Hi, we can't find enough cutters for our broccoli contracts, and the heads ripen so unevenly that clearing a field in one go wastes half of it. I want an autonomous harvester with a robot arm, carried on the front linkage of a tractor. It picks out the heads that are big enough, cuts them and leaves the rest, without the tractor stopping at 0.25 m/s. We'd build twelve a year for our own crews and repair them in our own workshop, so no sealed units that only their maker can open.

The crop: heads of 110 to 180 mm on stems up to 50 mm, plants up to 450 mm tall, up to 500 mm either side of the bed's middle. Only the tramlines, 1,800 mm centre to centre, may be driven on. I'd like a head every 7 seconds, and room for 30 average heads in our 600 x 400 x 300 mm field crates before anyone has to step in. The ground rises and falls by up to 120 mm against the tractor, and the driver should be able to set the working height by hand over 120 mm. It works in full sun, dust and rain: IP54.

The hitch is ISO 730 category 2, and all power comes from the 1,000 rpm, 35 mm six-spline shaft. Keep it under 1,200 kg and 2.5 m wide. We'll try other tools later, so the arm needs an ISO 9409-1-50-4-M6 flange rated for 25 kg. Anyone walking up to the side must find it standing still before they can reach it (ISO 13855), and it must stop from the cab and from either side.

## Design

**1. What the field asks of the machine**

The mass budget is 1,000 kg: arm 210, hand 8, controller 120, generator and air 200, frame and wheels 400, canopy and scanners 60. I put the centre of mass 1.2 m ahead of the lower hitch pins. Two load cases follow:
- Lifted: 1,000 × 9.81 × 1.2 = 11.8 kN·m at the hitch, or 19 kN in the top link, 610 mm higher.
- Working: 11.8 / 2.83 m = 4.2 kN on the front wheels, 2.1 kN each.

Gripping and cutting take 0.8 s. At 0.25 m/s the arm must follow the plant for 200 mm.

**2. Wheels in front, tractor behind**

Carried on the linkage alone, the rig would copy every nod of the tractor: 1° moves the front edge, 3.67 m away, by 64 mm. Two wheels on the 1,800 mm tramlines carry the front instead. The top link's pin floats ±30 mm in a slot, so the wheels follow the soil by 30 / 610 × 2,828 = about 139 mm each way. A hand-cranked M20 screw in each jack sets the height over 140 mm.

**3. Scan first, pick behind**

Two laser scanners hang under a black cloth canopy, which keeps the sun off their lines. The arm stands behind an open bay. Over a head 1 m ahead of its axis and 500 mm aside, cut 150 mm above the soil, the wrist is 1.29 m from the shoulder; the arm allows 1.78 m.

The plant's travel from scanner to hand must be measured. Counting turns of a support tyre is simpler, but a rolling radius that varies by 5 mm in 255 is 2% out, or 24 mm over 1.2 m. A separate steel wheel with spikes rolls on a 273 mm band, 858 mm a turn. Its 2,048-line encoder gives 0.42 mm a line.

**4. An arm we can open**

A complete industrial arm would save design work, but its repair would depend on its maker. I use bought motors, reducers and bearings in our own castings. Shoulder, elbow and wrist are forks: a reducer carries one side, a ball bearing on a hollow trunnion the other, and leads pass through the trunnion. Needs below use estimated link masses.

| Axis | Needs, N·m | Rated / peak, N·m |
|---|---|---|
| J1 | 72° in 0.7 s is 10 rad/s²; × 140 kg·m² outstretched = 1,400 | 980 / 2,400 |
| J2 | 25 kg at full reach: about 1,225 | 1,225 / 3,000 |
| J3 | 25 kg: about 448 | 460 / 1,225 |
| J4 | hand and head: 9 × 9.81 × 0.4 m = 35 | 76 / 200 |
| J5 | the same 35 | 63 / 137 |
| J6 | inertia only; 41 turns 0.2 kg·m² at 200 rad/s² | 41 / 100 |

J2 has no reserve at 25 kg. With hand and head, 9 kg centred 0.3 m beyond the flange, it needs (25 × 1.88 - 9 × 2.18) × 9.81 = 269 N·m less. J4's bearing takes 580 N·m of tilting; forearm and rated load give about 300 at rest, so the controller limits wrist acceleration to 0.8 g with that load.

**5. Leads that twist without winding up**

J1 turns ±170°. Its leads hang free on the axis for 500 mm between two clips: 170 / 0.5 = 340°/m, or 344 at the stops 2° further on, against the cable's 360. Domed lids cover the bends beyond the clips. J4 turns ±200° over 687 mm, or 291°/m. The hand's air hose runs outside, in sliding holders.

**6. Hold, then cut from both sides**

A 50 mm air cylinder at 6 bar pulls 1,050 N and closes two jaws through four push rods. At the blades, 168 mm below the pivot, that holds 525 × 72 / 168 = 225 N a side. Each blade pushes with 2 × 201 mm² × 0.6 MPa = 241 N; I assume a stem takes 100 N. One blade crossing the whole 72 mm gap would need nearly twice the stroke and push the head aside. Two blades of 40 mm stroke meet and pass by 8 mm. Hollow foam pads take up the spread in head size.

**7. Frame**

Rails and main beams are 60 x 120 x 5 S355 box section. If the two side rails took the whole lifting couple, each would see 5.9 kN·m; at its drilled section, about 35,700 mm³, that is 165 MPa against 355. This is at rest: jolts on the road, and fatigue at the holes and welds, must be worked out before release. A 25 mm ground plate carries the arm. Controller and electrics stand in a bolted rack of 45 mm slotted profile, easily changed. A conveyor and bin would carry more heads, but two crates between the rails should hold the 30 heads and keep the width.

**8. People beside it**

A safety scanner on each rail watches 1,900 mm out. ISO 13855 asks for 1,600 × (0.11 + 0.5) + 850 = 1,826 mm. Stop buttons on both sides and one in the cab brake the axes and cut air and lasers. The cab's station comes with each rig as a kit, with stop, reset and start buttons, and is clamped within the driver's reach on its own cable. Its stop contacts are in series with the other two, so the rig can't start before it is connected.

**Making, at twelve a year**
- Arm links and covers: sand castings, since patterns are modest tooling. All need draft; each link also needs one core, and cast lugs or round faces to hold it by. The base is iron, the rest A356.
- Hubs, trunnions, gear case, pins: turned; bolt circles are drilled in jigs.
- Plates, fork sides, lugs, most of the hand: laser-cut, folded where needed, the 25 mm arm plate by plasma; holes for the hand's pins are reamed.
- Frame and canopy: sawn box section, open ends broken with a hand grinder, welded and coated. Rack: sawn profile, screwed.
- Lids over the leads: spun aluminium. Gaskets and cloth: cut.
- Bought: motors, reducers, bearings, cylinders, scanners, controller, 12 kVA generator, compressor, wheels, crates.

**Assembly**
1. Weld the frame, machine the arm plate's holes in place, and coat it. Fit stands, generator and compressor.
2. Build jacks, forks and wheels; add the ground encoder.
3. Build the arm from its base outward, with the J2 and J3 drives in their links before these enter their forks. Clip the leads at zero.
4. Add the hand, set the arm on its dowels, then fit the hatch lid.
5. Build the rack, controller and electrics; fit the canopy; set in the crates.
6. Hitch the rig, clamp the cab's stop station in the tractor and connect it.

**Service**
- The J1 motor comes out through the hatch once the leads there are unclipped; the J5 motor and belt come out under their cover.
- The forearm comes off with its wrist on; its screws are reached through a hand hole.
- The J2 and J3 drives need their joint split. I accept that for closed, stiff links. An open joint lets the arm beyond it fall, whatever the brake does, so that part must first hang from a hoist. Its lifting points are still to be worked out: the mass and centre of what hangs at J1, J2 and J3, a place above each for an eye bolt, and whether the wall there needs a boss in the casting. J1 counts because its reducer lies under the turret, which must be lifted off with the arm on it.

**Check against the brief**
The arm's lifting points are still missing from the model that follows. They hold up its release, as do the frame's sums for jolts and fatigue, the proof to ISO 13855 and the test of the cab's stop button.
- Speed 0.25 m/s, a head every 7 s: the planned cycle is 6.1 s at 0.3 m/s; to be tested.
- Heads 110 to 180, stems to 50 mm: designed for 100 to 200 and 60; grip and cut to be tested.
- Plants 450 mm: met, about 500 mm under the canopy with the jacks fully in, and still about 465 with the wheels 120 mm down. Tyre squat and ruts come off that; winding the jacks out makes up for them.
- 500 mm either side: met for the arm, wrist at 1.29 of 1.78 m; the width that the scanners see is to be tested, as is how well they find and size heads among leaves.
- Tramlines: met, 1,800 mm.
- 30 heads: two crates of about 59 l at 3 l a head hold about 40; to be tested.
- Ground ±120 mm: met, about 139, if the top link is reset to the slot's middle after each change of working height. Height setting 120 mm: met, 140.
- IP54: controller IP54, electrical box IP55; arm, generator and compressor to be tested. The last two are specified without a rating: their orders must ask for IP54. For full sun, the heat in box and controller is still to be worked out.
- Hitch and tool flange: met, with 28 mm lower pins, 825 between shoulders, and a 25.5 mm top pin 610 higher; four M6 on a 50 mm circle, pilot 31.5. Drive shaft: the splines fit, and the generator is ordered geared for 1,000 rpm, since one for 540 would run 85% too fast; to be tested.
- 1,200 kg: about 1,000 estimated; to be weighed.
- 2.5 m wide: met, 2,194 mm from marker lamp to safety scanner.
- 25 kg at the flange: J2 is at its rating, J3 has under 3% to spare, and J5 wants the load's centre within about 150 mm of the flange; to be tested. First the links must be weighed and the sums redone; a drive that falls short must grow, or the links get lighter.
- ISO 13855: not shown yet. 1,900 against 1,826 mm leaves 74, if the arm stops in 0.5 s; to be tested. The scanner's measuring tolerance must still be added, and the field widened if that or the stop needs more. As it lies 900 mm up, the way in beneath it must be assessed too.
- Stops: met on both sides. For the cab the model has only the cable; the station from the kit is still to be fitted in the tractor and tested.
- Repair in our own workshop: missed for the J1 reducer and the J2 and J3 drives, until lifting points let their joints be opened safely.
- No sealed units: missed in part. The arm comes apart down to its drives and bearings, but the J4 to J6 reducers and the scanners are closed units that we replace whole. For the buyer to answer: may they stay, if the workshop keeps a spare of each?

Weak spots I accept: changing a crate stops the machine, and long box sections keep their sawn edges where a plug or a weld covers them. The open ends, on jacks, stand sleeves and canopy, would cut a hand if left sharp, so their edges are broken by 0.5 mm with a hand grinder before frame, jacks and canopy are coated, which costs some labour on each rig.

design.py (build123d, millimetres) builds the pieces and their assembly, and ends with product, the parts list, where each made piece names the folder of its shop programs. Its other words: bodies: what moves as one, the first standing still; joins: how the copies of a body hold; joints: a tree, each at 0 in the pose drawn; stops: copies that meet at the end of a range; loops: pins that close a linkage; couples: gears, screws, belts and cables; springs: their two ends; cables: drawn only; order: each copy with the way it comes from, and how far; show: about six seconds of the product at work; stands: false if it is held, hung or bolted down; mounted: what a wall, door or bench holds; part_of: the larger machine; digs: goes into the ground; yearly: how many are made in a year; spec: the ratings, loads, sizes and flows of such a product; drives: what moves each axis; tools: tool points with their payload; tolerances: datums, sizes and fits that matter, by piece. Part 1 of 7:

FILE: design.py
"""Tractor-carried selective broccoli harvester: wheeled frame, light canopy, six-axis arm and cutting hand."""

import math
from bisect import bisect
from collections import namedtuple
from functools import cache
from itertools import accumulate

from build123d import *


# ---------------------------------------------------------------- threads and fits
PITCH = {3: 0.5, 4: 0.7, 5: 0.8, 6: 1, 8: 1.25, 10: 1.5, 12: 1.75, 16: 2, 20: 2.5, 24: 3}
TAP_DRILL = {3: 2.5, 4: 3.3, 5: 4.2, 6: 5, 8: 6.8, 10: 8.5, 12: 10.2, 16: 14, 20: 17.5, 24: 21}
CLEAR = {3: 3.4, 4: 4.5, 5: 5.5, 6: 6.6, 8: 9, 10: 11, 12: 13.5, 16: 17.5, 20: 22}
SINK = {3: 6.5, 4: 8, 5: 10, 6: 11, 8: 15, 10: 18, 12: 20, 16: 32}  # counterbores and spot faces
PLAY, WIDE_PLAY = 0.05, 0.12  # a spigot is this much under its bore; one that goes into a main joint's casting, or in with a dowel
BOND = 0.04  # play in a seat that is bonded
FLOAT = 0.8  # round a trunnion's spigot and screws: it centres itself in its bearing, in line with the reducer, and is then screwed tight
LEAD_IN = 0.6
EDGE_BREAK = 0.5  # on sawn ends that stay open, by hand grinder before coating
CLOCK_PIN, CLOCK_DEEP = 8, 14  # a spring pin in each bolt circle of the main joints keeps the zero and helps the screws with the torque
CLOCK_IN = 12  # how far it is driven in; the pin is hollow, so its hole is always blind
ZERO_MARK = (3.5, 2)  # two spots face each other across a joint at its zero
DRAFT = 1.5

# ---------------------------------------------------------------- the arm's axes and its pose
J1_Y = 1700
J2_UP, J2_OUT, LOWER_ARM, J4_OFFSET, FOREARM, FLANGE = 650, 75, 905, 120, 865, 100
SWING, LEAN, HANG = -6, 28, 10  # turret about z, lower arm from upright, forearm from plumb
FOLD = 180 - LEAN - HANG

# ---------------------------------------------------------------- the arm's drives
Motor = namedtuple("Motor", "square corner flange pcd m pilot pilot_high shaft shaft_long stator brake encoder rotor")
BIG_MOTOR = Motor(130, 170, 12, 145, 8, 110, 5, 22, 35, 120, 38, 27, 70)
MID_MOTOR = Motor(110, 146, 10, 130, 8, 95, 4, 19, 35, 88, 30, 22, 60)
SMALL_MOTOR = Motor(60, 78, 7, 70, 5, 50, 3, 14, 28, 76, 28, 21, 30)
Reducer = namedtuple("Reducer", "od flange pcd count m front spigot back out out_d out_pcd out_count out_m pilot input")
J1_REDUCER = Reducer(250, 20, 230, 8, 10, 200, 160, 28, 46, 170, 142, 8, 12, 0, 74)
J2_REDUCER = Reducer(223, 22, 204, 8, 10, 182, 160, 30, 50, 160, 120, 8, 12, 70, 34)
J3_REDUCER = Reducer(183, 18, 168, 8, 8, 150, 110, 27, 42, 128, 96, 8, 10, 56, 30)
J6_REDUCER = Reducer(98, 8, 89, 8, 4, 76, 62, 16, 30, 63, 50, 4, 6, 31.5, 26)  # output to ISO 9409-1-50-4-M6
Cup = namedtuple("Cup", "reducer motor flange od floor thread cord")  # the motor plate between a reducer and its link, with the cord of its two O-rings
J2_CUP, J3_CUP, J6_CUP = Cup(J2_REDUCER, BIG_MOTOR, 12, 176, 22, 15, 2), Cup(J3_REDUCER, MID_MOTOR, 10, 148, 14, 17, 2), Cup(J6_REDUCER, SMALL_MOTOR, 6, 80, 8, 11, 1.5)
CUP_ROOM, KEY_LONG, J1_CORD = 3, 16, 2
CENTRE_THREAD = {BIG_MOTOR: (8, 19), MID_MOTOR: (6, 16), SMALL_MOTOR: (5, 12.5)}  # in a shaft's end, DIN 332-2: size and depth
DRAW_BOLT = {J2_CUP: (60, 14), J3_CUP: (40, 12), J6_CUP: (16, 9)}  # holds an input gear against the shaft's end: its length, and how far it goes into the shaft
RING_GROOVE = {2: (2.7, 1.6), 1.5: (2, 1.2)}  # wide and deep, by the cord: squeezed 20%, filled to 73%
OUTLET_ANGLE, OUTLET_UP, ACCESS_PLUG = 45, 7, (12, 8)  # a reducer's grease outlet, above its flange, and the plug over it in the barrel
Hub = namedtuple("Hub", "reducer spigot long od pcd web")  # joins a reducer's output to the fork's cheek
J2_HUB, J3_HUB = Hub(J2_REDUCER, 160, 24, 204, 184, 16), Hub(J3_REDUCER, 128, 21, 172, 152, 14)
HUB_FLANGE, HUB_SCREWS, HUB_PILOT = 10, 16, 4
Wave = namedtuple("Wave", "od flange pcd m body depth out long bore shaft out_d out_pcd out_m in_d in_pcd in_m")
J4_WAVE = Wave(147, 11, 132, 5, 115, 32.5, 25, 65.5, 36, 44, 97, 72, 5, 54, 45, 4)
J5_WAVE = Wave(112, 9, 102, 4, 90, 27.5, 21, 55.5, 29, 35, 76, 52, 4, 42, 35.5, 3)
WAVE_SCREWS = 12
BEARING_6912, BEARING_6807, BEARING_6001, BEARING_51104 = (60, 85, 13), (35, 47, 7), (12, 28, 8), (20, 35, 10)
TRUNNION_SPIGOT, TRUNNION_BORE, TRUNNION_OD, TRUNNION_PCD, TRUNNION_FLANGE, TRUNNION_SCREWS = 72, 46, 104, 90, 6, 6
LINER_BORE, LINER_COLLAR = 42, (56, 2)
CHEEK_FLOOR, FORK_PLAY, BEARING_SHOULDER, BEARING_SEAT = 14, 3, 78, BEARING_6912[1] - 0.03  # N7, with retaining compound, since warm aluminium eases it

# ---------------------------------------------------------------- the arm's covers
Cover = namedtuple("Cover", "big small apart deep edge m grip inset angles")
JOINT_COVER = Cover(128, 85, 175, 24, 18, 6, 9, 10, ((45, 100), (110,)))
BELT_COVER = Cover(70, 58, 280, 28, 20, 4, 18, 7, ((45, 110), (115,)))
CABLE_COVER = Cover(70, 46, 205, 16, 9, 4, 8, 7, ((45, 110), (120,)))
COVER_WALL, COVER_DRAFT, GASKET, SQUEEZED = 4, 3, 1.5, 1.2

# ---------------------------------------------------------------- base and J1 gear case
BASE_HIGH, BASE_D, FOOT, FOOT_THICK, FOOT_HOLES, BASE_WALL, BASE_MOUTH, BASE_RIM = 198, 380, 400, 20, 340, 8, 338, 22
BASE_PCD, BASE_SCREWS, BASE_DOWELS = 360, 8, [(FOOT_HOLES / 2, 130), (-FOOT_HOLES / 2, -130)]
SOCKET_BOX, SOCKET_AT, SOCKET_HIGH = (294, 190), 185, 110
SOCKET_WINDOW, SOCKET_PLATE, SOCKET_HOLES, SOCKET_Y = (244, 44), (280, 72), (262, 56), 236
SOCKET_ROW, SOCKET_INSERT = 5, 16  # screws along each side of the plate, which then bows by less than 0.06 between two; how far an insert reaches under its flange
Socket = namedtuple("Socket", "x flange holes cut_out glands")  # heavy-duty rectangular connectors, EN 175301-801
POWER_SOCKET, SIGNAL_SOCKET = Socket(50, (140, 43), (130, 32), (113, 35), (-25, 25)), Socket(-73.5, (93, 43), (83, 32), (65, 35), (0,))  # sizes 24B and 10B
SOCKET_FLANGE, SOCKET_GLAND = 4, (50, 72)  # a gland's mouth: toward the rear, and up
CASE_HIGH, CASE_FLANGE, CASE_DRUM, CASE_FLOOR, GREASE_Z, CASE_SPIGOT = 69, 18, 256, 14, 32, (342, 3)
CASE_Z = BASE_HIGH - CASE_SPIGOT[1]
J1_MODULE, J1_PINION, J1_GEAR, J1_FACE, PINION_ROOM = 2, 22, 68, 19, 54
J1_CENTRES = J1_MODULE * (J1_PINION + J1_GEAR) / 2
J1_TUBE, J1_HOLLOW, J1_INPUT_PCD, J1_INPUT_PROUD, J1_SEAL = (44, 3), 48, 62, 7, (42, 55, 7)
J1_OUT_Z = CASE_Z + CASE_HIGH + J1_REDUCER.out

# ---------------------------------------------------------------- links: x along the link, y along its joint; rows are (x, y0, y1, z0, z1, fullness, widest)
WALL = 8
Fork = namedtuple("Fork", "left right left_seat right_seat left_floor")  # inner faces, cover seats and the hub's seat, in y
SHOULDER = Fork(-191, 169, -225, 200, -211)
ELBOW = Fork(-143, 137, -193, 166, -161)
TURRET_FOOT, TURRET_PILOT, TURRET_FLOOR, TURRET_DECK = J1_OUT_Z - J2_UP, 2, 22, -275
TURRET_ROWS = [(TURRET_FOOT - TURRET_PILOT, -172, 160, -58, 212, (3, 4), 0), (-310, -204, 184, -68, 226, (3, 4), 0), (-270, -218, 194, -72, 228, (3.5, 4), 0), (-215, -220, 196, -72, 205, (4, 4), 0),
               (-160, -220, 196, -72, 160, (4.5, 4), 0), (-100, -219, 195, -72, 84, (5, 4), 0)]
TURRET_THROAT, TURRET_KNEE, TURRET_WASHER, TURRET_SINK = 151, -142, (24, 13, 2.5), 26
LID_D, LID_PCD, LID_MOUTH, LID_X, LID_SCREWS, LID_WASHER = 220, 200, 176, -268, 6, (10.8, 6.5, 1.8)
HUB_D, HUB_RING = 256, 24
HATCH_AT, HATCH_BOSS = (0, 66), 114  # over the J2 motor's plug
HATCH_WALL, HATCH_SQUEEZE, HATCH_BEAD = 7, 2, 6  # a cored hole strays by 1: its plug's skirt is this much larger, and a bead snaps behind the wall
LUG, LUG_HOLE = (28, 16), 7  # cast lugs, by which a link is bolted to its fixture for both of its sides
TURRET_LUGS, LOWER_LUGS = [(-300, 0, 241), (0, 185, 141), (0, 185, -141)], [(200, 0, 118), (480, 0, 100), (400, 0, -102)]
ELBOW_LUGS = [(134, angle) for angle in (200, 270, 340)]
HOLDER, HOLDER_RING, HOLDER_BOSS = (12, 10), (21, 15), 22  # the hose's holders: foot, and the ring's place from it
LOWER_HOLDER, ELBOW_HOLDER = (610, -96, 98), (40, 64, 204)
LOWER_ROWS = [(0, -141, 143, -116, 116, 4), (130, -141, 143, -110, 110, 4), (300, -141, 142, -94, 94, 3.5), (450, -138, 144, -86, 86, 3.2), (540, -141, 146, -86, 86, 3.4), (600, -160, 152, -88, 88, 3.8),
              (665, -185, 161, -91, 91, 4.6), (720, -188, 163, -91, 91, 5), (790, -188, 163, -84, 84, 5)]
ELBOW_THROAT, ELBOW_KNEE, ELBOW_CROTCH = 104, 782, 642
J3_RANGE, SCOOP_PLAY = (-135, 165), 4  # bent right back, the forearm lies in a scoop behind the crotch
LAMP_Y = 152
BARREL_D, BARREL_RING = 236, 20
BARREL_TAPER = 1  # its room is this much narrower at the bearing's end, so that the wall thickens toward the risers
ELBOW_ROWS = [(-50, 22, 208, -99, 99, 5), (45, 12, 210, -100, 100, 5), (100, 18, 209, -98, 98, 4), (150, 31, 207, -90, 90, 2.6)]  # here z comes before y
ELBOW_WALL, J4_SEAT, J4_SLEEVE, J4_MOUTH = 7, 116, 123, 154
ELBOW_PORTS = [Plane((-21, 66 * side, 204), z_dir=(0, side, 5)) for side in (-1, 1)]  # two plugged ports for a user's hoses, on the housing's top
CAP, CAP_Z, CAP_RADIUS, CAP_DEEP, CAP_GRIP, CAP_HOLES = (184, 90), 157, 38, 40, 20, (144, 58)
J4_SLEEVE_FLANGE, J4_DISC = 12, 14
J4_OUT_X = J4_SEAT + J4_SLEEVE_FLANGE + J4_WAVE.out
FOREARM_X, FOREARM_D, FOREARM_PCD, FOREARM_MOUTH, FOREARM_RING, FOREARM_WALL = J4_OUT_X + J4_DISC, 166, 146, 116, 20, 6
FOREARM_ROWS = [(FOREARM_X, -83, 83, -83, 83, 2), (260, -83, 83, -81, 81, 2.1), (410, -81, 86, -75, 75, 2.4), (530, -76, 93, -69, 69, 3), (630, -73, 96, -66, 66, 4), (730, -71, 96, -48, 48, 4)]
WRIST = Fork(-55, 55, -76, 100, -69)
WRIST_CROTCH, WRIST_THROAT, WRIST_WAVE_Y, CROTCH_HOLE = 660, -50, 64, 84
THROAT_FLOOR = WRIST_THROAT - FOREARM_WALL - 1  # under the cable cover
HAND_HOLE_X, HAND_HOLE_Z, HAND_HOLE_FLAT = 256, -64, 104  # in a flat on the forearm's back: through it the J4 output's screws are seen and reached, so the forearm comes off with its wrist on
J4_DOWEL = (80, 1, 15)  # a diamond pin clocks the flange on the J4 output: circle, count, angle
J5_CENTRES, J5_SHELF, J5_SHELF_END, J5_WINDOW, J5_PLATE, J5_PLATE_HOLES = 260, 92, 672, (70, 64), (116, 66), (96, 30)
J5_MOTOR_X = FOREARM - J5_CENTRES
WRIST_HALF, WRIST_D, WRIST_WALL, WRIST_WEB = 52, 100, 5, 41
WAVE_PILOT = 1.5  # the spigot in a strain wave unit's output
WRIST_PLUG, WRIST_PLUG_X, PLUG_ASIDE, PLUG_UP = (70, 15), 751, 13, 8.5  # one for each of J4 to J6, slim enough to pass the J4 liner beside the other's lead; its axis from the clip's screw
WRIST_PLUG_HOLES = [(WRIST_PLUG_X, z) for z in (-22, 22)]
WRIST_NOSE = FLANGE - J6_REDUCER.out - J6_CUP.flange
WRIST_ROWS = [(-100, -43, 43, -41, 41, 3), (-40, -46, 46, -44, 44, 3), (15, -48, 48, -47, 47, 2.5), (WRIST_NOSE, -50, 50, -50, 50, 2)]
FOREARM_DOWELS, STRAP_X, STRAP_WIDE, HOSE_D, HOSE_ON_STRAP = [(FOREARM_PCD / 2, 0), (-FOREARM_PCD / 2, 0)], 405, 12, 18, (52, 77)
STOP_RADIUS, STOP_ANGLE, STOP_D, STOP_SHANK, BUFFER = 150, 66, 16, 40, 12  # J1's lug, from straight ahead
GEAR_GAP, KEY, KEY_HIGH = 2, 6, 2.5
PINION_LONG, PINION_BORE, PINION_DEEP, KEYWAY = J1_FACE + 0.5, BIG_MOTOR.shaft + 0.04, 48, (13.8, KEY + 0.04)

# ---------------------------------------------------------------- J4 cartridge (z from the reducer's seat) and J5 belt
J4_STATOR, J4_STACK, J4_GAP_D, J4_ROTOR_BORE, J4_STACK_Z, J4_END_TURNS = 100, 15, 75, 62, -70, 6
J4_TAIL_D, J4_TAIL_Z, J4_BACK_WALL, J4_SHAFT_BORE, J4_LINER = 108, -100, 12, 28, (26, 22)
J4_BRAKE, J4_BRAKE_PCD, J4_ENCODER, J4_ENCODER_PCD = (80, 22), 70, (58, 14), 50
J4_LEAD, J4_CLIP = (-43.5, 0), (0, 48)  # in the sleeve's back wall: the motor's lead leaves along the axis, beside the brake; the screw of its plug's clip
J4_SHAFT_END = J4_TAIL_Z - J4_BRAKE[1] - J4_ENCODER[1] - 2
J5_TEETH, ENCODER_TEETH, BELT_PITCH, BELT_WIDE, PULLEY_WIDE = 36, 20, 5, 9, 13
J5_SEAT = WRIST_WAVE_Y + J5_WAVE.flange
J5_PULLEY_Y = J5_SEAT + J5_WAVE.long - J5_WAVE.out - 1

# ---------------------------------------------------------------- stock sheet and plate
T1_5, T3, T5, T6, T10, T13, T25, CLOTH = 1.52, 3.04, 4.76, 6.35, 9.53, 12.7, 25.4, 1

# ---------------------------------------------------------------- the harness's twist zones in J1 and J4, each between two clips
LeadClip = namedtuple("LeadClip", "d aside up")  # a rubber-lined P-clip: its bore, and the bore's axis from the screw and from the seat
BUNDLE_CLIP, PAIR_CLIP, LEAD_CLIP_WIDE, LEAD_CLIP_TAB = LeadClip(22, 20, 13), LeadClip(12, 18, 8), 12, 1.5
BRACKET_BEND, BRACKET_THREAD = 5, 8.5
J1_CLIP_UP, J1_BRACKET, J1_BRACKET_HOLES = 92.5, (-30, 6, 51), [(-22, 43), (-2, 43)]  # the clip over the bracket's sole; from the J1 axis: the bracket's sides and toe, and its screws
J1_U_TURN, J1_RETURN, J1_RETURN_ANGLE = 62, 68, 25  # across the leads' bights over the upper clip and under the lower one, which turns aside to pass the motor
LID_DOME, TURRET_DOME, HATCH_DOME = 170, (92, 50), (115, 20)  # inside the lids over these bights: across the mouth; depth and the crown's radius
J4_CLIP_XS, J4_CLIP_UP = (-27, 672), 4  # along the forearm; the rear clip lifts the leads over the sill under the elbow's cap
J4_BRACKET, J4_BRACKET_HOLES = (42, 58), [(45, 17), (39, 28)]  # its sides, where it passes the brake; its screws in the sleeve's back wall

# ---------------------------------------------------------------- cutting hand: z from the flange, x the way it opens
ADAPTER, BRIDGE, CHEEK_WIDE = (64, 70, 20), (66, 70, 14), 56
CROSS_PIN_Z, JAW_STROKE, PIVOT_Z, JAW_CRANK, PIN_D, LAYER_GAP = 90, 50, 236, 72, 12, 0.5
CYLINDER, CYLINDER_HOLES, CYLINDER_Z, YOKE = (65.5, 95), 46.5, 207, (24, 28, 14)  # ISO 21287, bore 50: the jaws stay shut against 220 N at each blade, and a stem takes 100
PORT_X, PORT_IN, PORT_REACH, LINK_WIDE, CLIP = -40, 8.2, 14, 26, (9, 18.5, 1.1)
ROD_LONG = math.hypot(JAW_CRANK, PIVOT_Z - CROSS_PIN_Z)
INNER_LAYER = ADAPTER[1] / 2 + T5 + LAYER_GAP
OUTER_LAYER = INNER_LAYER + T5 + LAYER_GAP
CLIP_Y = OUTER_LAYER + T5 + 0.3
JAW_DROP, JAW_FOOT, TRAY_X, TRAY_WIDE, TRAY_LIP = 144, (114, 140), (40, 206), 132, 18
PAD_WIDE, PAD_Z, PAD_THICK, PAD_NOTCH, PAD_HORN, PAD_WALL = 120, 312, 25, 45, 28, 10  # hollow foam, two layers in each jaw: they close on heads of 100 to 200
SLIDE_X, SLIDE, SLIDE_PLATE, BLADE_STROKE = 104, (100, 54, 21), 15, 40
SLIDE_HOLES = [(SLIDE_X + x, y) for x in (46, 86) for y in (-22, 22)]
BLADE_EDGE, BLADE_WIDE, BLADE_SLANT, BLADE_WEDGE = 36, 90, 20, 20  # each edge runs 4 past the middle; one blade lies on a shim and passes the other
BLADE_HOLES = [(SLIDE_X - 1 - SLIDE_PLATE / 2, y) for y in (-19, 19)]
SWITCH, SWITCH_EAR = (30, 7, 6), 4  # senses a piston at both ends of its stroke
JAW_SWITCH, BLADE_SWITCH = Plane((CYLINDER[0] / 2, 0, 28), (0, 0, 1), (1, 0, 0)), Plane((SLIDE_X + 30, SLIDE[1] / 2, SLIDE[2] / 2), (1, 0, 0), (0, 1, 0))

# ---------------------------------------------------------------- main frame and headstock
TRACK, TYRE_D, TYRE_WIDE, RIM_D = 1800, 510, 135, 254
BEAM, BEAM_Z, RAIL_X = (60, 120, 5), 620, 925
DECK_Z = BEAM_Z + BEAM[1]
RAIL_TOP = DECK_Z + BEAM[1]
PLATE_THICK, HATCH_Y, DOWEL_DEEP = 25, 60, 16  # the arm plate, ground
HATCH_BRACKET = Rot(0, 0, -math.degrees(math.asin(BUNDLE_CLIP.aside / HATCH_Y))) * Pos(0, 0, T5) * Rot(180, 0, 0)  # J1's lower bracket hangs along the hatch's edge, where the motor passes it
BASE_Z = DECK_Z + PLATE_THICK
FRONT_BEAM_Y, ARM_BEAM_Y, MID_BEAM_Y, ARM_PLATE = 120, 1480, 2290, (440, 570)
MAST, MAST_X, MAST_TOP, STRUT = (60, 60, 5), 250, 1240, (40, 40, 3)
MAST_BEAM = (BEAM[1], BEAM[0], BEAM[2])  # the beams' section, laid flat
HITCH_SPAN, HITCH_Z, HITCH_RISE, HITCH_OUT, LOWER_PIN, TOP_PIN, LUG_GAP = 825, 660, 610, 70, 28, 25.5, 52  # ISO 730 category 2, the span between the inner shoulders
TOP_FLOAT = 30
STAND_X, STAND_SLEEVE, STAND_LEG, STAND_FOOT, STAND_DROP = 700, (60, 60, 4), (50, 50, 4), 120, 610
CRATE, CRATE_FLOOR, CRATE_AT, BEARER_XS = (600, 400, 300), (540, 345), (565, 1695), (400, 720)  # a harvest crate on each side of the arm
CRATE_NEST = 558  # two more bearers, level with the beams, stand this far apart at a crate's ends: its taper leads it in, and it keeps its place within 3
DECK, DECK_HOLES, DECK_EARTH, COMPRESSOR_X, STOP_BUTTON_Y, STOP_BUTTON_HOLES = (400, 480), (300, 260), (180, 30), 640, 2450, 126
STATION, STOP_HEAD_X, RESET_X = (110, 68, 53), -20, 30
# A safety laser scanner on each side rail watches a level field 900 above the soil, over the crop, from the canopy's front to the hitch and 1900 out.
# ISO 13855 asks for 1600 mm/s x (0.11 s to sense + 0.5 s to stop) + 850 = 1826, so the arm and the blades stand before anyone reaches a rail or a crate.
WATCH, WATCH_Y, WATCH_HOLES, WATCH_OUT, WATCH_WINDOW = (106, 110), 2060, (126, 50), 58, (84, 100, 60)

# ---------------------------------------------------------------- jacks and wheel forks
JACK_Y, JACK, JACK_FOOT, JACK_TOP, JACK_RANGE = -300, (60, 60, 4), 520, 1224, (-20, 120)
SLEEVE, SLEEVE_Z, SLEEVE_BOLTS, SLEEVE_BOLT_X, EAR = (70, 70, 3.6), (727, 890), (770, 874), 11, 80
EAR_BOLT, JACK_NIPPLE_Z, JACK_OIL_HOLE = (13 - EAR, 763), 1190, (-12, 650)
LEG, LEG_TOP, JACK_STOP = (50, 50, 4), 1080, 40  # the three tubes nest at the limits of EN 10219, and are bought with the inner seam removed
JACK_NUT, JACK_SCREW, JACK_COLLAR = 32, 20, (40, 8)
CRANK_HUB, CRANK, CRANK_THROW, HANDLE = (30, 26), (30, 21), 63, (17, 92)
FORK_WIDE, FORK_Z, AXLE_D = 234, 380, 25
FORK_TOP, FORK_INSIDE = FORK_Z + BEAM[1], FORK_WIDE - 2 * T10
HUB_LONG = 130
AXLE_HEAD, AXLE_WASHER = (36, 6, 30), (37, 21, 3)  # the head across, high and over its flats; the washer under the nut
FORK_VENTS = [(JACK_Y, FORK_Z + 14), (JACK_Y, FORK_TOP - 14)]  # they vent the fork's beam while it is welded shut, and drain it

# ---------------------------------------------------------------- ground encoder on the left fork
POST_Y, POST_Z, POST_SCREWS, ENCODER_Z, ENCODER_PCD, MARKER_Z = JACK_Y - 7, (350, 548), (400, 465), 590, 48, 490
POST_HOLES = [(POST_Y, z) for z in POST_SCREWS]
SPIKE_D, SPIKE_RIM, SPIKES, TRAIL, TRAIL_RANGE = 310, 273, 18, 900, (-7, 13)
SPIKE_ROOT, SPIKE_TIP = 2, 0.55  # half angles; sunk to the band the spikes cut 100 mm2 of soil, so 180 N sinks them in a track packed to 1.8 MPa
BAND_WIDE, BAND_WALL = 60, 4  # the wheel rolls on this band, 858 a turn, and only its spikes go into the soil
TRAIL_DROP, TRAIL_IN_SOIL = (math.degrees(math.asin((ENCODER_Z - d / 2) / TRAIL)) for d in (SPIKE_D, SPIKE_RIM))
TRAIL_EYE, TRAIL_FLOAT, SPIKE_HOUSING, SPIKE_PCD = 62, 0.2, (44, 36), 36
SPIKE_HEAD, SPIKE_JOURNAL = (17, 4, 14), BEARING_6001[0] - 0.025  # the shaft's head across, high and over its flats; its journal is g6 once plated
TRAIL_STOPS, TRAIL_BUFFER, BUFFER_PAD, STRIKER = (520, 260), (40, 30, 8, 23), 44, 5  # the lower and the upper buffer's place along the arm; across, high, thread and stud
TRAIL_SPRING, SPRING_STRETCH = (810, 835, 860), 135  # three holes, for 160, 180 or 200 N on the soil; drawn in the middle one
SPRING_POST, SPRING_GROOVE, SPRING_OUT = (22, 44), (18, 6), 36
FORK_SPRING, TRAIL_WIDE, TRAIL_COLLAR, PULLEY_HUB = (-50, 291), 44, 5, (23, 10)
GUARD_INSIDE, GUARD_HIGH, GUARD_HOLES, WHEEL_SPACER, V_RING = 40, 22, [(x, 0) for x in (160, 470, 780)], 8, (22, 4.5)

# ---------------------------------------------------------------- white frame, pale box and controller
PROFILE, RACK_Y, RACK_DEEP, RACK_TOP, INNER_POST_X, SHELF_Z = 45, 1922.5, 805, 1980, 355, 1320
RACK_BACK = RACK_Y + RACK_DEEP
TAIL_Y = RACK_BACK + BEAM[0] / 2
SLOT_LIP, GUSSET, GUSSET_HOLE, GUSSET_THICK = 6, 42, 24, 5
BOX, BOX_AT, DOOR_DEEP = (500, 600, 210), (-502, 2200), 20  # the box's own x runs along the frame, y up, z toward the door
BOX_LUG, BOX_LUG_XS = (40, 90), (-190, 190)  # two wall lugs hold its top to a rail, so that its floor takes no tipping
BOX_MOUTH, PANEL_SIZE, PANEL_STUDS, PANEL_Y, PANEL_Z, EARTH_STUD = (455, 555), (440, 470), (400, 440), 38, 14, (205, -222)
GLANDS = [(x, -255) for x in (-180, -120, -60, 0, 60, 120, 180)] + [(30, -220)]
BOX_UNITS = {"pc": ((-110, 160), (220, 170, 70)), "supply": ((130, 170), (130, 125, 60)), "relay": ((160, -40), (70, 110, 115)), "contactor": ((50, -40), (70, 90, 90))}
TERMINALS = {"supply": (53, 0), "encoder": (-28, -33), "scanners": (-26, 33), "controller": (26, 33)}  # their mouths, on the splitter board
BOARD, BOARD_HOLES, BOARD_AT, STANDOFF = (110, 70, 1.6), (100, 60), (-120, -60), 14
VENT, VENT_CUT_OUT, VENTS, MOUNT_HIGH = (110, 110, 40), 92, {"fan": (-180, 100), "filter": (200, 100)}, 25  # in the box's side; the units' rubber mounts
CONTROLLER, CONTROLLER_Y, CONTROLLER_HOLES, SHELF_SCREWS, CAMERA_Z = (500, 470, 600), 2435, (420, 380), (2240, 2640), 1500

# ---------------------------------------------------------------- canopy
CANOPY_WIDE, CANOPY_SLOPE, CANOPY_LEAN, CANOPY_Y, CANOPY_TOP, CANOPY_BAYS, HEM = 1714, 958, 25, -438, 1408, 3, 24
LIGHT, CANOPY_POST = (25, 25, 2), (25, 50, 2.5)
CANOPY_BOX, CANOPY_BACK, SILL_Z, CANOPY_BOLTS, FLAP = 1600, FRONT_BEAM_Y - BEAM[0] / 2, 528, (650, 710), 22  # the sides stand in, clear of the jacks' cranks
STRIP, LONG_STRIP, SIDE_STRIP, SIDE_STRIP_Y = (20, 3), (1500, 5, 360), (780, 4, 240), -360  # length, screws, pitch
SCANNER_X, SCANNER_Y, SCANNER_BEAM_Z, SCANNER, SCANNER_HOLES = 400, -250, 1342, (49, 272, 75), (30, 140)
HANGER_PIN, CURTAIN_HOLE = (10, 20, 19.5), (-640, 790)  # a spring pin in the beam's slot keeps it from turning; the scanners' cables

# ---------------------------------------------------------------- features used all over

CUT = Mode.SUBTRACT
AXES = {"X": Vector(1, 0, 0), "Y": Vector(0, 1, 0), "Z": Vector(0, 0, 1)}
CENTRE = [(0, 0)]


def sin(degrees):
    return math.sin(math.radians(degrees))


def cos(degrees):
    return math.cos(math.radians(degrees))


def tan(degrees):
    return math.tan(math.radians(degrees))


def level(axis, at):
    """The sketch plane square to an axis. Its points are (y, z) for X, (x, z) for Y and (x, y) for Z."""
    return {"X": Plane.YZ.offset(at), "Y": Plane.XZ.offset(-at), "Z": Plane.XY.offset(at)}[axis]


def ring(pcd, count, start=0, centre=(0, 0)):
    """Points on a bolt circle."""
    return [(centre[0] + pcd / 2 * cos(start + k * 360 / count), centre[1] + pcd / 2 * sin(start + k * 360 / count)) for k in range(count)]


def corners(a, b, centre=(0, 0)):
    """Four points, a by b."""
    return [(centre[0] + i * a / 2, centre[1] + k * b / 2) for i in (-1, 1) for k in (-1, 1)]


def discs(d, points=CENTRE):
    with BuildSketch() as sketch:
        with Locations(*points):
            Circle(d / 2)
    return sketch.sketch


def rect(a, b, radius=0, centre=(0, 0)):
    with BuildSketch() as sketch:
        with Locations(centre):
            RectangleRounded(a, b, radius) if radius else Rectangle(a, b)
    return sketch.sketch


def outline(points, radius=0):
    """A polygon with rounded corners; a third number gives a corner its own radius."""
    with BuildSketch() as sketch:
        Polygon(*[p[:2] for p in points], align=None)
        for p in points:
            if r := p[2] if len(p) > 2 else radius:
                fillet(sketch.vertices().sort_by_distance((*p[:2], 0))[0], r)
    return sketch.sketch


def egg(big, small, apart, centre=(0, 0)):
    """Two circles and their tangents; the small one lies toward -x."""
    a = math.degrees(math.acos((small - big) / apart))
    x, y = centre
    with BuildSketch() as sketch:
        with BuildLine():
            head = ThreePointArc((x + big * cos(a), y - big * sin(a)), (x + big, y), (x + big * cos(a), y + big * sin(a)))
            tail = ThreePointArc((x - apart + small * cos(a), y + small * sin(a)), (x - apart - small, y), (x - apart + small * cos(a), y - small * sin(a)))
            Line(head @ 1, tail @ 0)
            Line(tail @ 1, head @ 0)
        make_face()
    return sketch.sketch


def slab(sketch, axis, a, b, mode=Mode.ADD):
    """Extrudes a sketch along an axis, from a to b."""
    return extrude(level(axis, a) * sketch, amount=b - a, dir=AXES[axis], mode=mode)


def boss(axis, d, a, b, points=CENTRE):
    slab(discs(d, points), axis, a, b)


def bore(axis, d, a, b, points=CENTRE):
    slab(discs(d, points), axis, a, b, CUT)


def tapped(axis, m, face, depth, points):
    """Blind threads from a face, with the tap drill's lead under them; depth is signed along the axis."""
    bore(axis, m, face, face + depth, points)
    bore(axis, TAP_DRILL[m], face, face + depth + math.copysign(3 * PITCH[m], depth), points)


def turned(profile, axis="Z", mode=Mode.ADD, centre=(0, 0)):
    """Revolves a profile of (diameter, place along the axis, chamfer) about an axis."""
    with BuildSketch() as sketch:
        Polygon(*[(p[0] / 2, p[1]) for p in profile], align=None)
        for p in profile:
            if len(p) > 2:
                chamfer(sketch.vertices().sort_by_distance((p[0] / 2, p[1], 0))[0], p[2])
    base = level(axis, 0)
    origin = base.from_local_coords(centre)
    plane = Plane(origin, x_dir=base.x_dir, z_dir=base.x_dir.cross(AXES[axis]))
    revolve(plane * sketch.sketch, Axis(origin, AXES[axis]), mode=mode)


def block(x0, x1, y0, y1, z0, z1, mode=Mode.ADD):
    slab(rect(abs(x1 - x0), abs(y1 - y0), 0, ((x0 + x1) / 2, (y0 + y1) / 2)), "Z", z0, z1, mode)


def drafted(sketch, axis, a, b, taper=None, mode=Mode.ADD):
    """Extrudes a sketch from a to b, narrowing by the pattern's draft."""
    plane = level(axis, a)
    way = 1 if (b - a) * plane.z_dir.dot(AXES[axis]) > 0 else -1
    extrude(plane * sketch, amount=way * abs(b - a), taper=DRAFT if taper is None else taper, mode=mode)


def clock(pcd, centre=(0, 0)):
    """The pin's place on a bolt circle, between two screws."""
    return ring(pcd, 1, 180, centre)


def radial(axis, r, angle, along, centre=(0, 0)):
    """The plane that touches a cylinder about an axis, and looks outward."""
    middle, foot = (level(axis, along).from_local_coords(p) for p in (centre, *ring(2 * r, 1, angle, centre)))
    return Plane(foot, x_dir=AXES[axis], z_dir=foot - middle)


def sunk(plane, d, depth):
    """A hole into a curved face."""
    extrude(plane.offset(3) * discs(d), amount=-3 - depth, mode=CUT)


def lead_in(axis, d, face, way, centre=(0, 0)):
    """A chamfer on the mouth of a bore that runs that way from its face."""
    turned([(0, face), (d + 2 * LEAD_IN, face), (d, face + way * LEAD_IN), (0, face + way * LEAD_IN)], axis, CUT, centre)


def ring_groove(d, cord, face, way, centre=(0, 0)):
    """A step in the mouth of a pilot's bore, for an O-ring round the spigot."""
    wide, deep = RING_GROOVE[cord]
    bore("Z", d + 2 * wide, face, face + way * deep, [centre])


# ---------------------------------------------------------------- lofted skins

def section(x, y0, y1, z0, z1, n, mid, slope, side):
    """The outline across X at x: y0 to y1 wide at height mid, z0 to z1 high. n: 2 an ellipse, 3 full, 6 nearly square; (above, below) if they differ. Both halves lean in from mid by slope, the draft."""
    y, half, edges = (y0 + y1) / 2, (y1 - y0) / 2, []
    for high, power in zip((z1 - mid, z0 - mid), n if isinstance(n, tuple) else (n, n)):
        if abs(high) < 1e-6:
            edges.append(Edge.make_line((x, y1, mid), (x, y0, mid)))
            continue
        lean = min(slope * abs(high), 0.6 * half)
        turns = [k * math.pi / 400 for k in range(401)]
        rise = [abs(math.sin(t)) ** (2 / power) if 0 < k < 400 else 0 for k, t in enumerate(turns)]
        fine = [Vector(x, y + (half - lean * r) * math.copysign(abs(math.cos(t)) ** (2 / power), math.cos(t)), mid + high * r) for t, r in zip(turns, rise)]
        run = [0, *accumulate((b - a).length for a, b in zip(fine, fine[1:]))]
        spots = [(bisect(run, s := run[-1] * k / 12) - 1, s) for k in range(1, 12)]
        points = [fine[0], *(fine[i] + (fine[i + 1] - fine[i]) * ((s - run[i]) / (run[i + 1] - run[i])) for i, s in spots), fine[-1]]
        ways = [Vector(0, -lean, way * high).normalized() * (run[-1] / 12) for way in (1, -1)]
        edges.append(Edge.make_spline(points, ways, parameters=list(range(13)), scale=False))
    return Wire([edges[side < 0], Edge.make_line((x, y0, mid), (x, y1, mid))] if side else edges)


def rounded(s, depth, how):
    """Rows that close the end s over depth: a "dome", a barrel about "y" or "z" (which narrows at its tip, for draft), or "flat" with an edge of that radius."""
    x, y0, y1, z0, z1, n, mid = s
    y, out = (y0 + y1) / 2, []
    for f in (0.12, 0.2, 0.3, 0.4, 0.5, 0.6, 0.7, 0.8, 0.87, 0.93, 0.97, 0.99, 1):
        fy, fz = {"dome": (f, f), "y": (1, f), "z": (f, 1 - (1 - f) ** 4 * 1.3), "flat": (1, 1)}[how]
        edge = abs(depth) * (1 - f) * (how == "flat")
        out.append((x + depth * (1 - math.sqrt(1 - f * f)), y + (y0 - y) * fy + edge, y + (y1 - y) * fy - edge, mid + (z0 - mid) * fz + edge, mid + (z1 - mid) * fz - edge, n, mid))
    return out


def even(rows):
    """Rows at even steps, on curves that pass through the given ones and never overshoot them: a loft through uneven sections bulges."""
    flat = [(*r[:5], *(r[5] if isinstance(r[5], tuple) else (r[5], r[5])), r[6]) for r in rows]
    steps = [math.hypot(b[0] - a[0], max(abs(v - u) for u, v in zip(a[1:5], b[1:5]))) for a, b in zip(flat, flat[1:])]
    rates = [[(v - u) / h for u, v in zip(a, b)] for a, b, h in zip(flat, flat[1:], steps)]
    slopes = [rates[0], *([2 * p * q / (p + q) if p * q > 0 else 0 for p, q in zip(a, b)] for a, b in zip(rates, rates[1:])), rates[-1]]
    out, count = [], min(max(round(sum(steps) / 15), 20), 40)
    for i in range(count):
        s, k = i * sum(steps) / (count - 1), 0
        while k < len(steps) - 1 and s > steps[k]:
            s, k = s - steps[k], k + 1
        t, h = s / steps[k], steps[k]
        r = [(1 + 2 * t) * (1 - t) ** 2 * a + t * (1 - t) ** 2 * h * p + t * t * (3 - 2 * t) * b + t * t * (t - 1) * h * q for a, b, p, q in zip(flat[k], flat[k + 1], slopes[k], slopes[k + 1])]
        out.append((*r[:5], (r[5], r[6]), r[7]))
    return out


def laid(rows, wall, start, end, past):
    rows = [(*r[:5], r[5] if len(r) > 5 else 2.5, r[6] if len(r) > 6 else (r[3] + r[4]) / 2) for r in rows]
    if wall:
        slope = lambda k, i: (rows[min(k + 1, len(rows) - 1)][i] - rows[max(k - 1, 0)][i]) / (rows[min(k + 1, len(rows) - 1)][0] - rows[max(k - 1, 0)][0])
        rows = [(r[0], *(r[i] + wall * math.hypot(1, slope(k, i)) * (1 if i % 2 else -1) for i in range(1, 5)), *r[5:]) for k, r in enumerate(rows)]
    for way, how in ((1, start), (-1, end)):
        first, rest = (rows[0], rows[1:]) if way > 0 else (rows[-1], rows[-2::-1])
        first = (first[0] + way * (wall if how else -past * bool(wall)), *first[1:])
        rows = ((rounded(first, way * max(how[0] - wall, 1), how[1]) if how else [first]) + rest)[::way]
    return even(rows)


def body(rows, wall=0.0, start=None, end=None, side=0, past=1.0, draft=1.5, at=Plane.XY):
    """A smooth solid along X through rows (x, y0, y1, z0, z1, n, mid); n and mid may be left off; mid = z0 (a flat bottom) is for solid bodies with square or dome ends only.
    start, end: (depth, "dome", "y", "z" or "flat") closes that end inside the first or last x, round or with an edge radius, and the next row lies further in than depth; None cuts it square and leaves it open.
    With wall: the room inside, which runs past an open end. side: 1 or -1 gives only what lies above or below mid; a room then reaches 1 past it, so that a half shell is the one less the other. at: where X, Y and Z lie."""
    rows = [(*r[:6], r[6] - side * bool(wall)) for r in laid(rows, wall, start, end, past)]
    near = [(rows[max(k - 1, 0)], rows[min(k + 1, len(rows) - 1)]) for k in range(len(rows))]
    steep = [min(math.hypot(1, max(abs(b[1] - a[1]), abs(b[2] - a[2])) / (b[0] - a[0])), 4) for a, b in near]
    return Solid.make_loft([at * section(*r, math.tan(math.radians(draft)) * s, side) for r, s in zip(rows, steep)])


# ---------------------------------------------------------------- the arm's castings

SIDEWAYS = Plane((0, 0, 0), x_dir=(1, 0, 0), z_dir=(0, -1, 0))  # for a skin that parts on y = 0


def cover_outline(cover, x=0, inset=0):
    return egg(cover.big - inset, cover.small - inset, cover.apart, (x, 0))


def cover_screws(cover, x=0):
    ends = ((x, cover.big - cover.inset), (x - cover.apart, cover.small - cover.inset))
    return [(at + r * cos(a), side * r * sin(a)) for (at, r), angles in zip(ends, cover.angles) for a in angles for side in (1, -1)]


def cover_opening(cover, x=0, rim=WALL):
    """The pocket under a cover: inside the rim, round the screws' bosses."""
    with BuildSketch() as sketch:
        add(cover_outline(cover, x, rim))
        with Locations(*cover_screws(cover, x)):
            Circle(cover.inset - 1, mode=CUT)
    return sketch.sketch


def fork_gap(points, reach=240):
    """The room between two cheeks, which opens by the draft to both sides of the parting."""
    wide = reach * tan(DRAFT)
    with BuildPart() as gap:
        for way in (1, -1):
            ends = [level("Z", z) * outline([(x - grow * (r > 0), y + math.copysign(grow, y), r) for x, y, r in points]) for z, grow in ((0, 0), (way * reach, wide))]
            loft(ends, ruled=True)
    return gap.part


def trunnion_seat(x, floor, side):
    bore("Y", TRUNNION_SPIGOT, floor, floor - side * (CHEEK_FLOOR + 1), [(x, 0)])
    bore("Y", 5, floor, floor - side * (CHEEK_FLOOR + 1), ring(TRUNNION_PCD, TRUNNION_SCREWS, 0, (x, 0)))


def hub_holes(hub, x=0):
    return ring(hub.pcd, HUB_SCREWS, 180 / HUB_SCREWS, (x, 0))


def fixture_lugs(places):
    """They stand out along z, with draft."""
    for x, y, z in places:
        drafted(rect(*LUG, 4, (x, y)), "Z", z - math.copysign(18, z), z + math.copysign(11, z))


def lug_holes(places):
    for x, y, z in places:
        bore("Y", LUG_HOLE, y - LUG[1], y + LUG[1], [(x, z)])


def fork_seats(fork, hub, x):
    """Bores and threads of a fork: the drive hub on the left, the trunnion on the right, a cover over each."""
    bore("Y", hub.spigot, fork.left_floor, fork.left + 1, [(x, 0)])
    bore("Y", 8, fork.left_floor, fork.left + 1, hub_holes(hub, x))
    bore("Y", CLOCK_PIN, fork.left_floor, fork.left_floor + CLOCK_IN + 0.5, clock(hub.pcd, (x, 0)))
    trunnion_seat(x, fork.right + CHEEK_FLOOR, 1)
    tapped("Y", JOINT_COVER.m, fork.left_seat, 12, cover_screws(JOINT_COVER, x))
    tapped("Y", JOINT_COVER.m, fork.right_seat, -12, cover_screws(JOINT_COVER, x))


def drive_seat(fork, cup):
    """Where a motor plate lies on the link that turns in this fork."""
    return fork.left + (4 if cup is J2_CUP else FORK_PLAY) + cup.reducer.out + cup.flange


def barrel_ends(fork):
    return fork.left + 6, fork.right - FORK_PLAY


def barrel_room(fork, cup, d, web, taper=0):
    """Inside a joint's barrel: the reducer's shroud, the seat ring, the motor's room and the bearing's hub."""
    (left, right), seat, inside = barrel_ends(fork), drive_seat(fork, cup), d - 2 * WALL - 6
    hub = right - BEARING_6912[2] - 5
    turned([(0, left), (inside - 2, left), (inside - 2, seat), (cup.od, seat), (cup.od, seat + web), (inside, seat + web + 6), (inside - taper, right - WALL - 2, 8), (124, right - WALL - 2), (106, hub), (BEARING_SHOULDER, hub),
            (BEARING_SHOULDER, right), (0, right)], "Y")


def barrel_seats(fork, cup, web):
    seat, right = drive_seat(fork, cup), barrel_ends(fork)[1]
    bore("Y", cup.reducer.m, seat, seat + web + 8, ring(cup.reducer.pcd, cup.reducer.count, 22.5))
    bore("Y", CLOCK_PIN, seat, seat + CLOCK_DEEP + 2, clock(cup.reducer.pcd))
    bore("Y", BEARING_SEAT, right, right - BEARING_6912[2])
    lead_in("Y", BEARING_SEAT, right, -1)


def access_seat(fork, cup, d):
    """In a barrel's wall, over the reducer's grease outlet."""
    return radial("Y", d / 2, OUTLET_ANGLE, drive_seat(fork, cup) - cup.flange - cup.reducer.flange - OUTLET_UP)


J2_ACCESS, J3_ACCESS = access_seat(SHOULDER, J2_CUP, HUB_D - 6), access_seat(ELBOW, J3_CUP, BARREL_D - 2)
ZERO_MARKS = {  # J6 is set by the dowel in its flange
    "Gear case": [radial("Z", CASE_DRUM / 2, 90, CASE_HIGH - 6)],
    "Turret": [Plane((TURRET_FOOT + 4, 0, TURRET_ROWS[0][4] + 3), z_dir=(0, 0, 1)), radial("Y", JOINT_COVER.big, 60, SHOULDER.right + 10)],
    "Lower arm": [radial("Y", HUB_D / 2 - 3, 60, SHOULDER.right - 10), radial("Y", JOINT_COVER.big, -60, ELBOW.right + 10, (LOWER_ARM, 0))],
    "Elbow housing": [radial("Y", BARREL_D / 2 - 1, -60, ELBOW.right - 10), Plane((ELBOW_ROWS[-1][0] - 6, 0, ELBOW_ROWS[-1][2]), z_dir=(0, 0, 1))],
    "Forearm flange": [radial("Z", FOREARM_D / 2, 90, J4_DISC / 2)],
    "Forearm": [radial("Y", BELT_COVER.big, 0, WRIST.right + 5, (FOREARM, 0))],
    "Wrist housing": [Plane((WRIST_NOSE - 4, WRIST_D / 2, 0), z_dir=(0, 1, 0))],
}

def zero_marks(name):
    for plane in ZERO_MARKS[name]:
        sunk(plane, *ZERO_MARK)


def socket_plate_screws(y=0):
    long, wide = SOCKET_HOLES
    return [p for side in (-1, 1) for p in row(SOCKET_ROW, long / (SOCKET_ROW - 1), y + side * wide / 2)]


@cache
def base_skin():
    with BuildPart() as skin:
        drafted(rect(FOOT, FOOT, 30), "Z", 0, FOOT_THICK)
        turned([(0, 0), (BASE_D + 12, 0), (BASE_D, BASE_HIGH), (0, BASE_HIGH)])
        drafted(rect(*SOCKET_BOX, 14, (0, SOCKET_AT)), "Z", 0, SOCKET_HIGH)
    return skin.part


@cache
def base_room():
    inside = BASE_D - 2 * BASE_WALL
    with BuildPart() as room:
        turned([(0, 0), (inside + 10, 0), (inside, BASE_HIGH - BASE_RIM - 12), (BASE_MOUTH, BASE_HIGH - BASE_RIM), (BASE_MOUTH, BASE_HIGH), (0, BASE_HIGH)])
        drafted(rect(SOCKET_BOX[0] - 2 * BASE_WALL, SOCKET_BOX[1] - 2 * BASE_WALL, 8, (0, SOCKET_AT)), "Z", 0, SOCKET_HIGH - 10)
        slab(rect(*SOCKET_WINDOW, 12, (0, SOCKET_Y)), "Z", SOCKET_HIGH - 12, SOCKET_HIGH)
    return room.part


def make_arm_base():
    with BuildPart() as base:
        add(base_skin())
        add(base_room(), mode=CUT)
        bore("Z", CLEAR[16], 0, FOOT_THICK, corners(FOOT_HOLES, FOOT_HOLES))
        bore("Z", SINK[16], FOOT_THICK - 1, FOOT_THICK, corners(FOOT_HOLES, FOOT_HOLES))
        bore("Z", 12, 0, FOOT_THICK, BASE_DOWELS)
        bore("Z", CASE_SPIGOT[0], CASE_Z - 0.5, BASE_HIGH)
        tapped("Z", 10, BASE_HIGH, -17, ring(BASE_PCD, BASE_SCREWS, 22.5))
        bore("Z", CLOCK_PIN, BASE_HIGH - CLOCK_DEEP, BASE_HIGH, clock(BASE_PCD))
        bore("Z", 5, SOCKET_HIGH - 10, SOCKET_HIGH, socket_plate_screws(SOCKET_Y))
    return base.part


def turret_gap(left=SHOULDER.left, right=SHOULDER.right, wall=0):
    return [(200, left, 0), (TURRET_KNEE - wall, left, 20), (TURRET_KNEE - 45 - wall, -TURRET_THROAT - wall, 30), (TURRET_DECK - wall, -TURRET_THROAT - wall, 22 + wall),
            (TURRET_DECK - wall, TURRET_THROAT + wall, 22 + wall), (TURRET_KNEE - 45 - wall, TURRET_THROAT + wall, 30), (TURRET_KNEE - wall, right, 20), (200, right, 0)]


@cache
def turret_skin():
    with BuildPart() as skin:
        add(body(TURRET_ROWS))
        slab(cover_outline(JOINT_COVER), "Y", SHOULDER.left_seat, SHOULDER.right_seat)
        add(fork_gap(turret_gap()), mode=CUT)
        boss("X", LID_D, TURRET_DECK - 12, LID_X, [(0, J2_OUT)])
        fixture_lugs(TURRET_LUGS)
    return skin.part


@cache
def turret_room():
    with BuildPart() as room:
        add(body(TURRET_ROWS, WALL))
        block(TURRET_FOOT - 10, TURRET_FOOT + TURRET_FLOOR, -250, 250, -250, 250, CUT)
        slab(cover_opening(JOINT_COVER), "Y", SHOULDER.left_seat, SHOULDER.right_seat)
        slab(outline(turret_gap(SHOULDER.left_floor, SHOULDER.right + CHEEK_FLOOR, WALL + 3)), "Z", -250, 250, CUT)
        boss("X", LID_MOUTH, TURRET_DECK - 20, LID_X, [(0, J2_OUT)])
    return room.part


def stop_lug():
    return STOP_RADIUS * sin(STOP_ANGLE), J2_OUT - STOP_RADIUS * cos(STOP_ANGLE)


def make_turret():
    axis, floor = (0, J2_OUT), TURRET_FOOT + TURRET_FLOOR
    screws = ring(J1_REDUCER.out_pcd, J1_REDUCER.out_count, 22.5, axis)
    with BuildPart() as turret:
        add(turret_skin())
        add(turret_room(), mode=CUT)
        fork_seats(SHOULDER, J2_HUB, 0)
        bore("X", J1_REDUCER.out_d + PLAY, TURRET_FOOT - TURRET_PILOT, TURRET_FOOT, [axis])
        bore("X", J1_HOLLOW, TURRET_FOOT, floor, [axis])
        bore("X", CLEAR[12], TURRET_FOOT, floor, screws)
        bore("X", TURRET_SINK, floor - 2, floor, screws)
        bore("X", CLOCK_PIN, TURRET_FOOT, floor, clock(J1_REDUCER.out_pcd, axis))
        bore("X", 12, TURRET_FOOT - TURRET_PILOT, floor, [stop_lug()])
        tapped("X", 6, LID_X, -13, ring(LID_PCD, LID_SCREWS, 0, axis))
        tapped("X", 4, floor, -BRACKET_THREAD, [(y, J2_OUT + z) for y, z in J1_BRACKET_HOLES])
        lug_holes(TURRET_LUGS)
        zero_marks("Turret")
    return turret.part


def elbow_gap(left=ELBOW.left, right=ELBOW.right, wall=0):
    return [(LOWER_ARM + 200, left, 0), (ELBOW_KNEE - wall, left, 20), (ELBOW_KNEE - 55 - wall, -ELBOW_THROAT - wall, 40), (ELBOW_CROTCH - wall, -ELBOW_THROAT - wall, 35 + wall),
            (ELBOW_CROTCH - wall, ELBOW_THROAT + wall, 35 + wall), (ELBOW_KNEE - 55 - wall, ELBOW_THROAT + wall, 40), (ELBOW_KNEE - wall, right, 20), (LOWER_ARM + 200, right, 0)]


def forearm_scoop(wall=0, reach=120):
    """It follows the forearm above the parting, and only opens by the draft below it."""
    slant, r = 180 + J3_RANGE[0], FOREARM_D / 2 + SCOOP_PLAY + wall

    def mouth(z):
        wide = r + abs(z) * tan(DRAFT)
        with BuildSketch() as sketch:
            with Locations((LOWER_ARM - J4_OFFSET / sin(slant) - max(z, 0) / tan(slant), 0)):
                Ellipse(wide / sin(slant), wide)
        return level("Z", z) * sketch.sketch

    with BuildPart() as scoop:
        loft([mouth(z) for z in (-reach, 0, reach)], ruled=True)
    return scoop.part


@cache
def lower_arm_skin():
    with BuildPart() as skin:
        add(body(LOWER_ROWS))
        slab(cover_outline(JOINT_COVER, LOWER_ARM), "Y", ELBOW.left_seat, ELBOW.right_seat)
        add(fork_gap(elbow_gap()), mode=CUT)
        add(forearm_scoop(), mode=CUT)
        extrude(lamp_seat() * rect(26, 44, 0, (-2, 0)), amount=3, mode=CUT)
        boss("Y", HUB_D - 6, *barrel_ends(SHOULDER))
        drafted(discs(HATCH_BOSS, [HATCH_AT]), "Z", HUB_D / 2 - 20, HUB_D / 2)
        drafted(discs(HOLDER_BOSS, [LOWER_HOLDER[:2]]), "Z", LOWER_HOLDER[2] - 20, LOWER_HOLDER[2])
        fixture_lugs(LOWER_LUGS)
    return skin.part


@cache
def lower_arm_room():
    with BuildPart() as room:
        add(body(LOWER_ROWS, WALL + 0.5))
        slab(cover_opening(JOINT_COVER, LOWER_ARM), "Y", ELBOW.left_seat, ELBOW.right_seat)
        slab(outline(elbow_gap(ELBOW.left_floor, ELBOW.right + CHEEK_FLOOR, WALL + 1)), "Z", -150, 150, CUT)
        add(forearm_scoop(WALL), mode=CUT)
        bore("Y", HUB_D - 6, SHOULDER.left, drive_seat(SHOULDER, J2_CUP) + HUB_RING)
        barrel_room(SHOULDER, J2_CUP, HUB_D, HUB_RING)
        boss("Z", HATCH_BOSS - 2 * WALL, HUB_D / 2 - 30, HUB_D / 2 - HATCH_WALL, [HATCH_AT])
        boss("Z", CROTCH_HOLE, HUB_D / 2 - HATCH_WALL, HUB_D / 2, [HATCH_AT])
    return room.part


def lamp_seat():
    r = JOINT_COVER.big - 1.5
    return Plane((LOWER_ARM + r * cos(LEAN), LAMP_Y, r * sin(LEAN)), x_dir=(0, 1, 0), z_dir=(cos(LEAN), 0, sin(LEAN)))


def make_lower_arm():
    with BuildPart() as arm:
        add(lower_arm_skin())
        add(lower_arm_room(), mode=CUT)
        barrel_seats(SHOULDER, J2_CUP, HUB_RING)
        fork_seats(ELBOW, J3_HUB, LOWER_ARM)
        extrude(lamp_seat() * discs(12), amount=-14, mode=CUT)
        sunk(J2_ACCESS, ACCESS_PLUG[0], 12)
        tapped("Z", 6, LOWER_HOLDER[2], -12, [LOWER_HOLDER[:2]])
        lug_holes(LOWER_LUGS)
        zero_marks("Lower arm")
    return arm.part


def cap_opening():
    with BuildSketch() as sketch:
        add(rect(CAP[0] - 2 * WALL, CAP[1] - 2 * WALL, CAP_RADIUS - WALL))
        with Locations(*corners(*CAP_HOLES)):
            Circle(10, mode=CUT)
    return sketch.sketch


def elbow_barrel():
    left, right = barrel_ends(ELBOW)
    with BuildPart() as barrel:
        turned([(0, left), (BARREL_D - 2, left), (BARREL_D + 4, 0), (BARREL_D - 2, right), (0, right)], "Y")
    return barrel.part


def elbow_lugs():
    return [(r * cos(angle), 0, r * sin(angle)) for r, angle in ELBOW_LUGS]


@cache
def elbow_skin():
    with BuildPart() as skin:
        add(body(ELBOW_ROWS, at=SIDEWAYS))
        add(elbow_barrel())
        for r, angle in ELBOW_LUGS:
            for side in (1, -1):
                drafted(Rot(0, 0, angle) * rect(LUG[0] + 2, LUG[0], 8, (r - 4, 0)), "Y", 0, side * LUG[1] / 2)
    return skin.part


@cache
def elbow_room():
    rear, front = ELBOW_ROWS[0][0], ELBOW_ROWS[-1][0]
    with BuildPart() as room:
        add(body(ELBOW_ROWS, ELBOW_WALL, at=SIDEWAYS))
        block(rear - 5, rear + 14, -120, 120, -20, 220, CUT)
        block(J4_SEAT - 14, front + 5, -120, 120, -20, 220, CUT)
        bore("Z", HOLDER_BOSS - 6, ELBOW_HOLDER[2] - 19, 220, [ELBOW_HOLDER[:2]])
        bore("Y", BARREL_D - 4, ELBOW.left, drive_seat(ELBOW, J3_CUP) + BARREL_RING)
        barrel_room(ELBOW, J3_CUP, BARREL_D, BARREL_RING, BARREL_TAPER)
        slab(Pos(0, CAP_Z) * cap_opening(), "X", rear, rear + 16)
        turned([(0, J4_SEAT - 20), (J4_SLEEVE, J4_SEAT - 20), (J4_SLEEVE, J4_SEAT), (J4_MOUTH, J4_SEAT), (J4_MOUTH, front), (0, front)], "X", centre=(0, J4_OFFSET))
    return room.part


def make_elbow_housing():
    with BuildPart() as housing:
        add(elbow_skin())
        add(elbow_room(), mode=CUT)
        barrel_seats(ELBOW, J3_CUP, BARREL_RING)
        tapped("X", J4_WAVE.m, J4_SEAT, -10, ring(J4_WAVE.pcd, WAVE_SCREWS, 0, (0, J4_OFFSET)))
        tapped("X", 5, ELBOW_ROWS[0][0], 10, corners(*CAP_HOLES, (0, CAP_Z)))
        for seat in (J3_ACCESS, *ELBOW_PORTS):
            sunk(seat, ACCESS_PLUG[0], 14)
        bore("Z", HOLDER[0] + 2, ELBOW_HOLDER[2], 220, [ELBOW_HOLDER[:2]])
        tapped("Z", 6, ELBOW_HOLDER[2], -12, [ELBOW_HOLDER[:2]])
        lug_holes(elbow_lugs())
        zero_marks("Elbow housing")
    return housing.part


def wrist_gap(left=WRIST.left, right=WRIST.right, wall=0):
    return [(FOREARM + 120, left, 0), (WRIST_CROTCH + 80, left, 30), (WRIST_CROTCH + 45, WRIST_THROAT - wall, 30), (WRIST_CROTCH - wall, WRIST_THROAT - wall, 4 + wall), (WRIST_CROTCH - wall, right, 4 + wall), (FOREARM + 120, right, 0)]


def hand_hole_flat(wall=0, deep=40):
    half, z = HAND_HOLE_FLAT / 2 + wall * tan(22.5), HAND_HOLE_Z + wall
    slab(outline([(HAND_HOLE_X + x, at) for x, at in ((half, z), (-half, z), (-half - deep, z - deep), (half + deep, z - deep))]), "Y", -FOREARM_D, FOREARM_D, CUT)


@cache
def forearm_skin():
    with BuildPart() as skin:
        add(body(FOREARM_ROWS))
        slab(cover_outline(BELT_COVER, FOREARM), "Y", 0, WRIST.right_seat)
        slab(cover_outline(CABLE_COVER, FOREARM), "Y", WRIST.left_seat, -10)
        add(fork_gap(wrist_gap(), 100), mode=CUT)
        hand_hole_flat()
    return skin.part
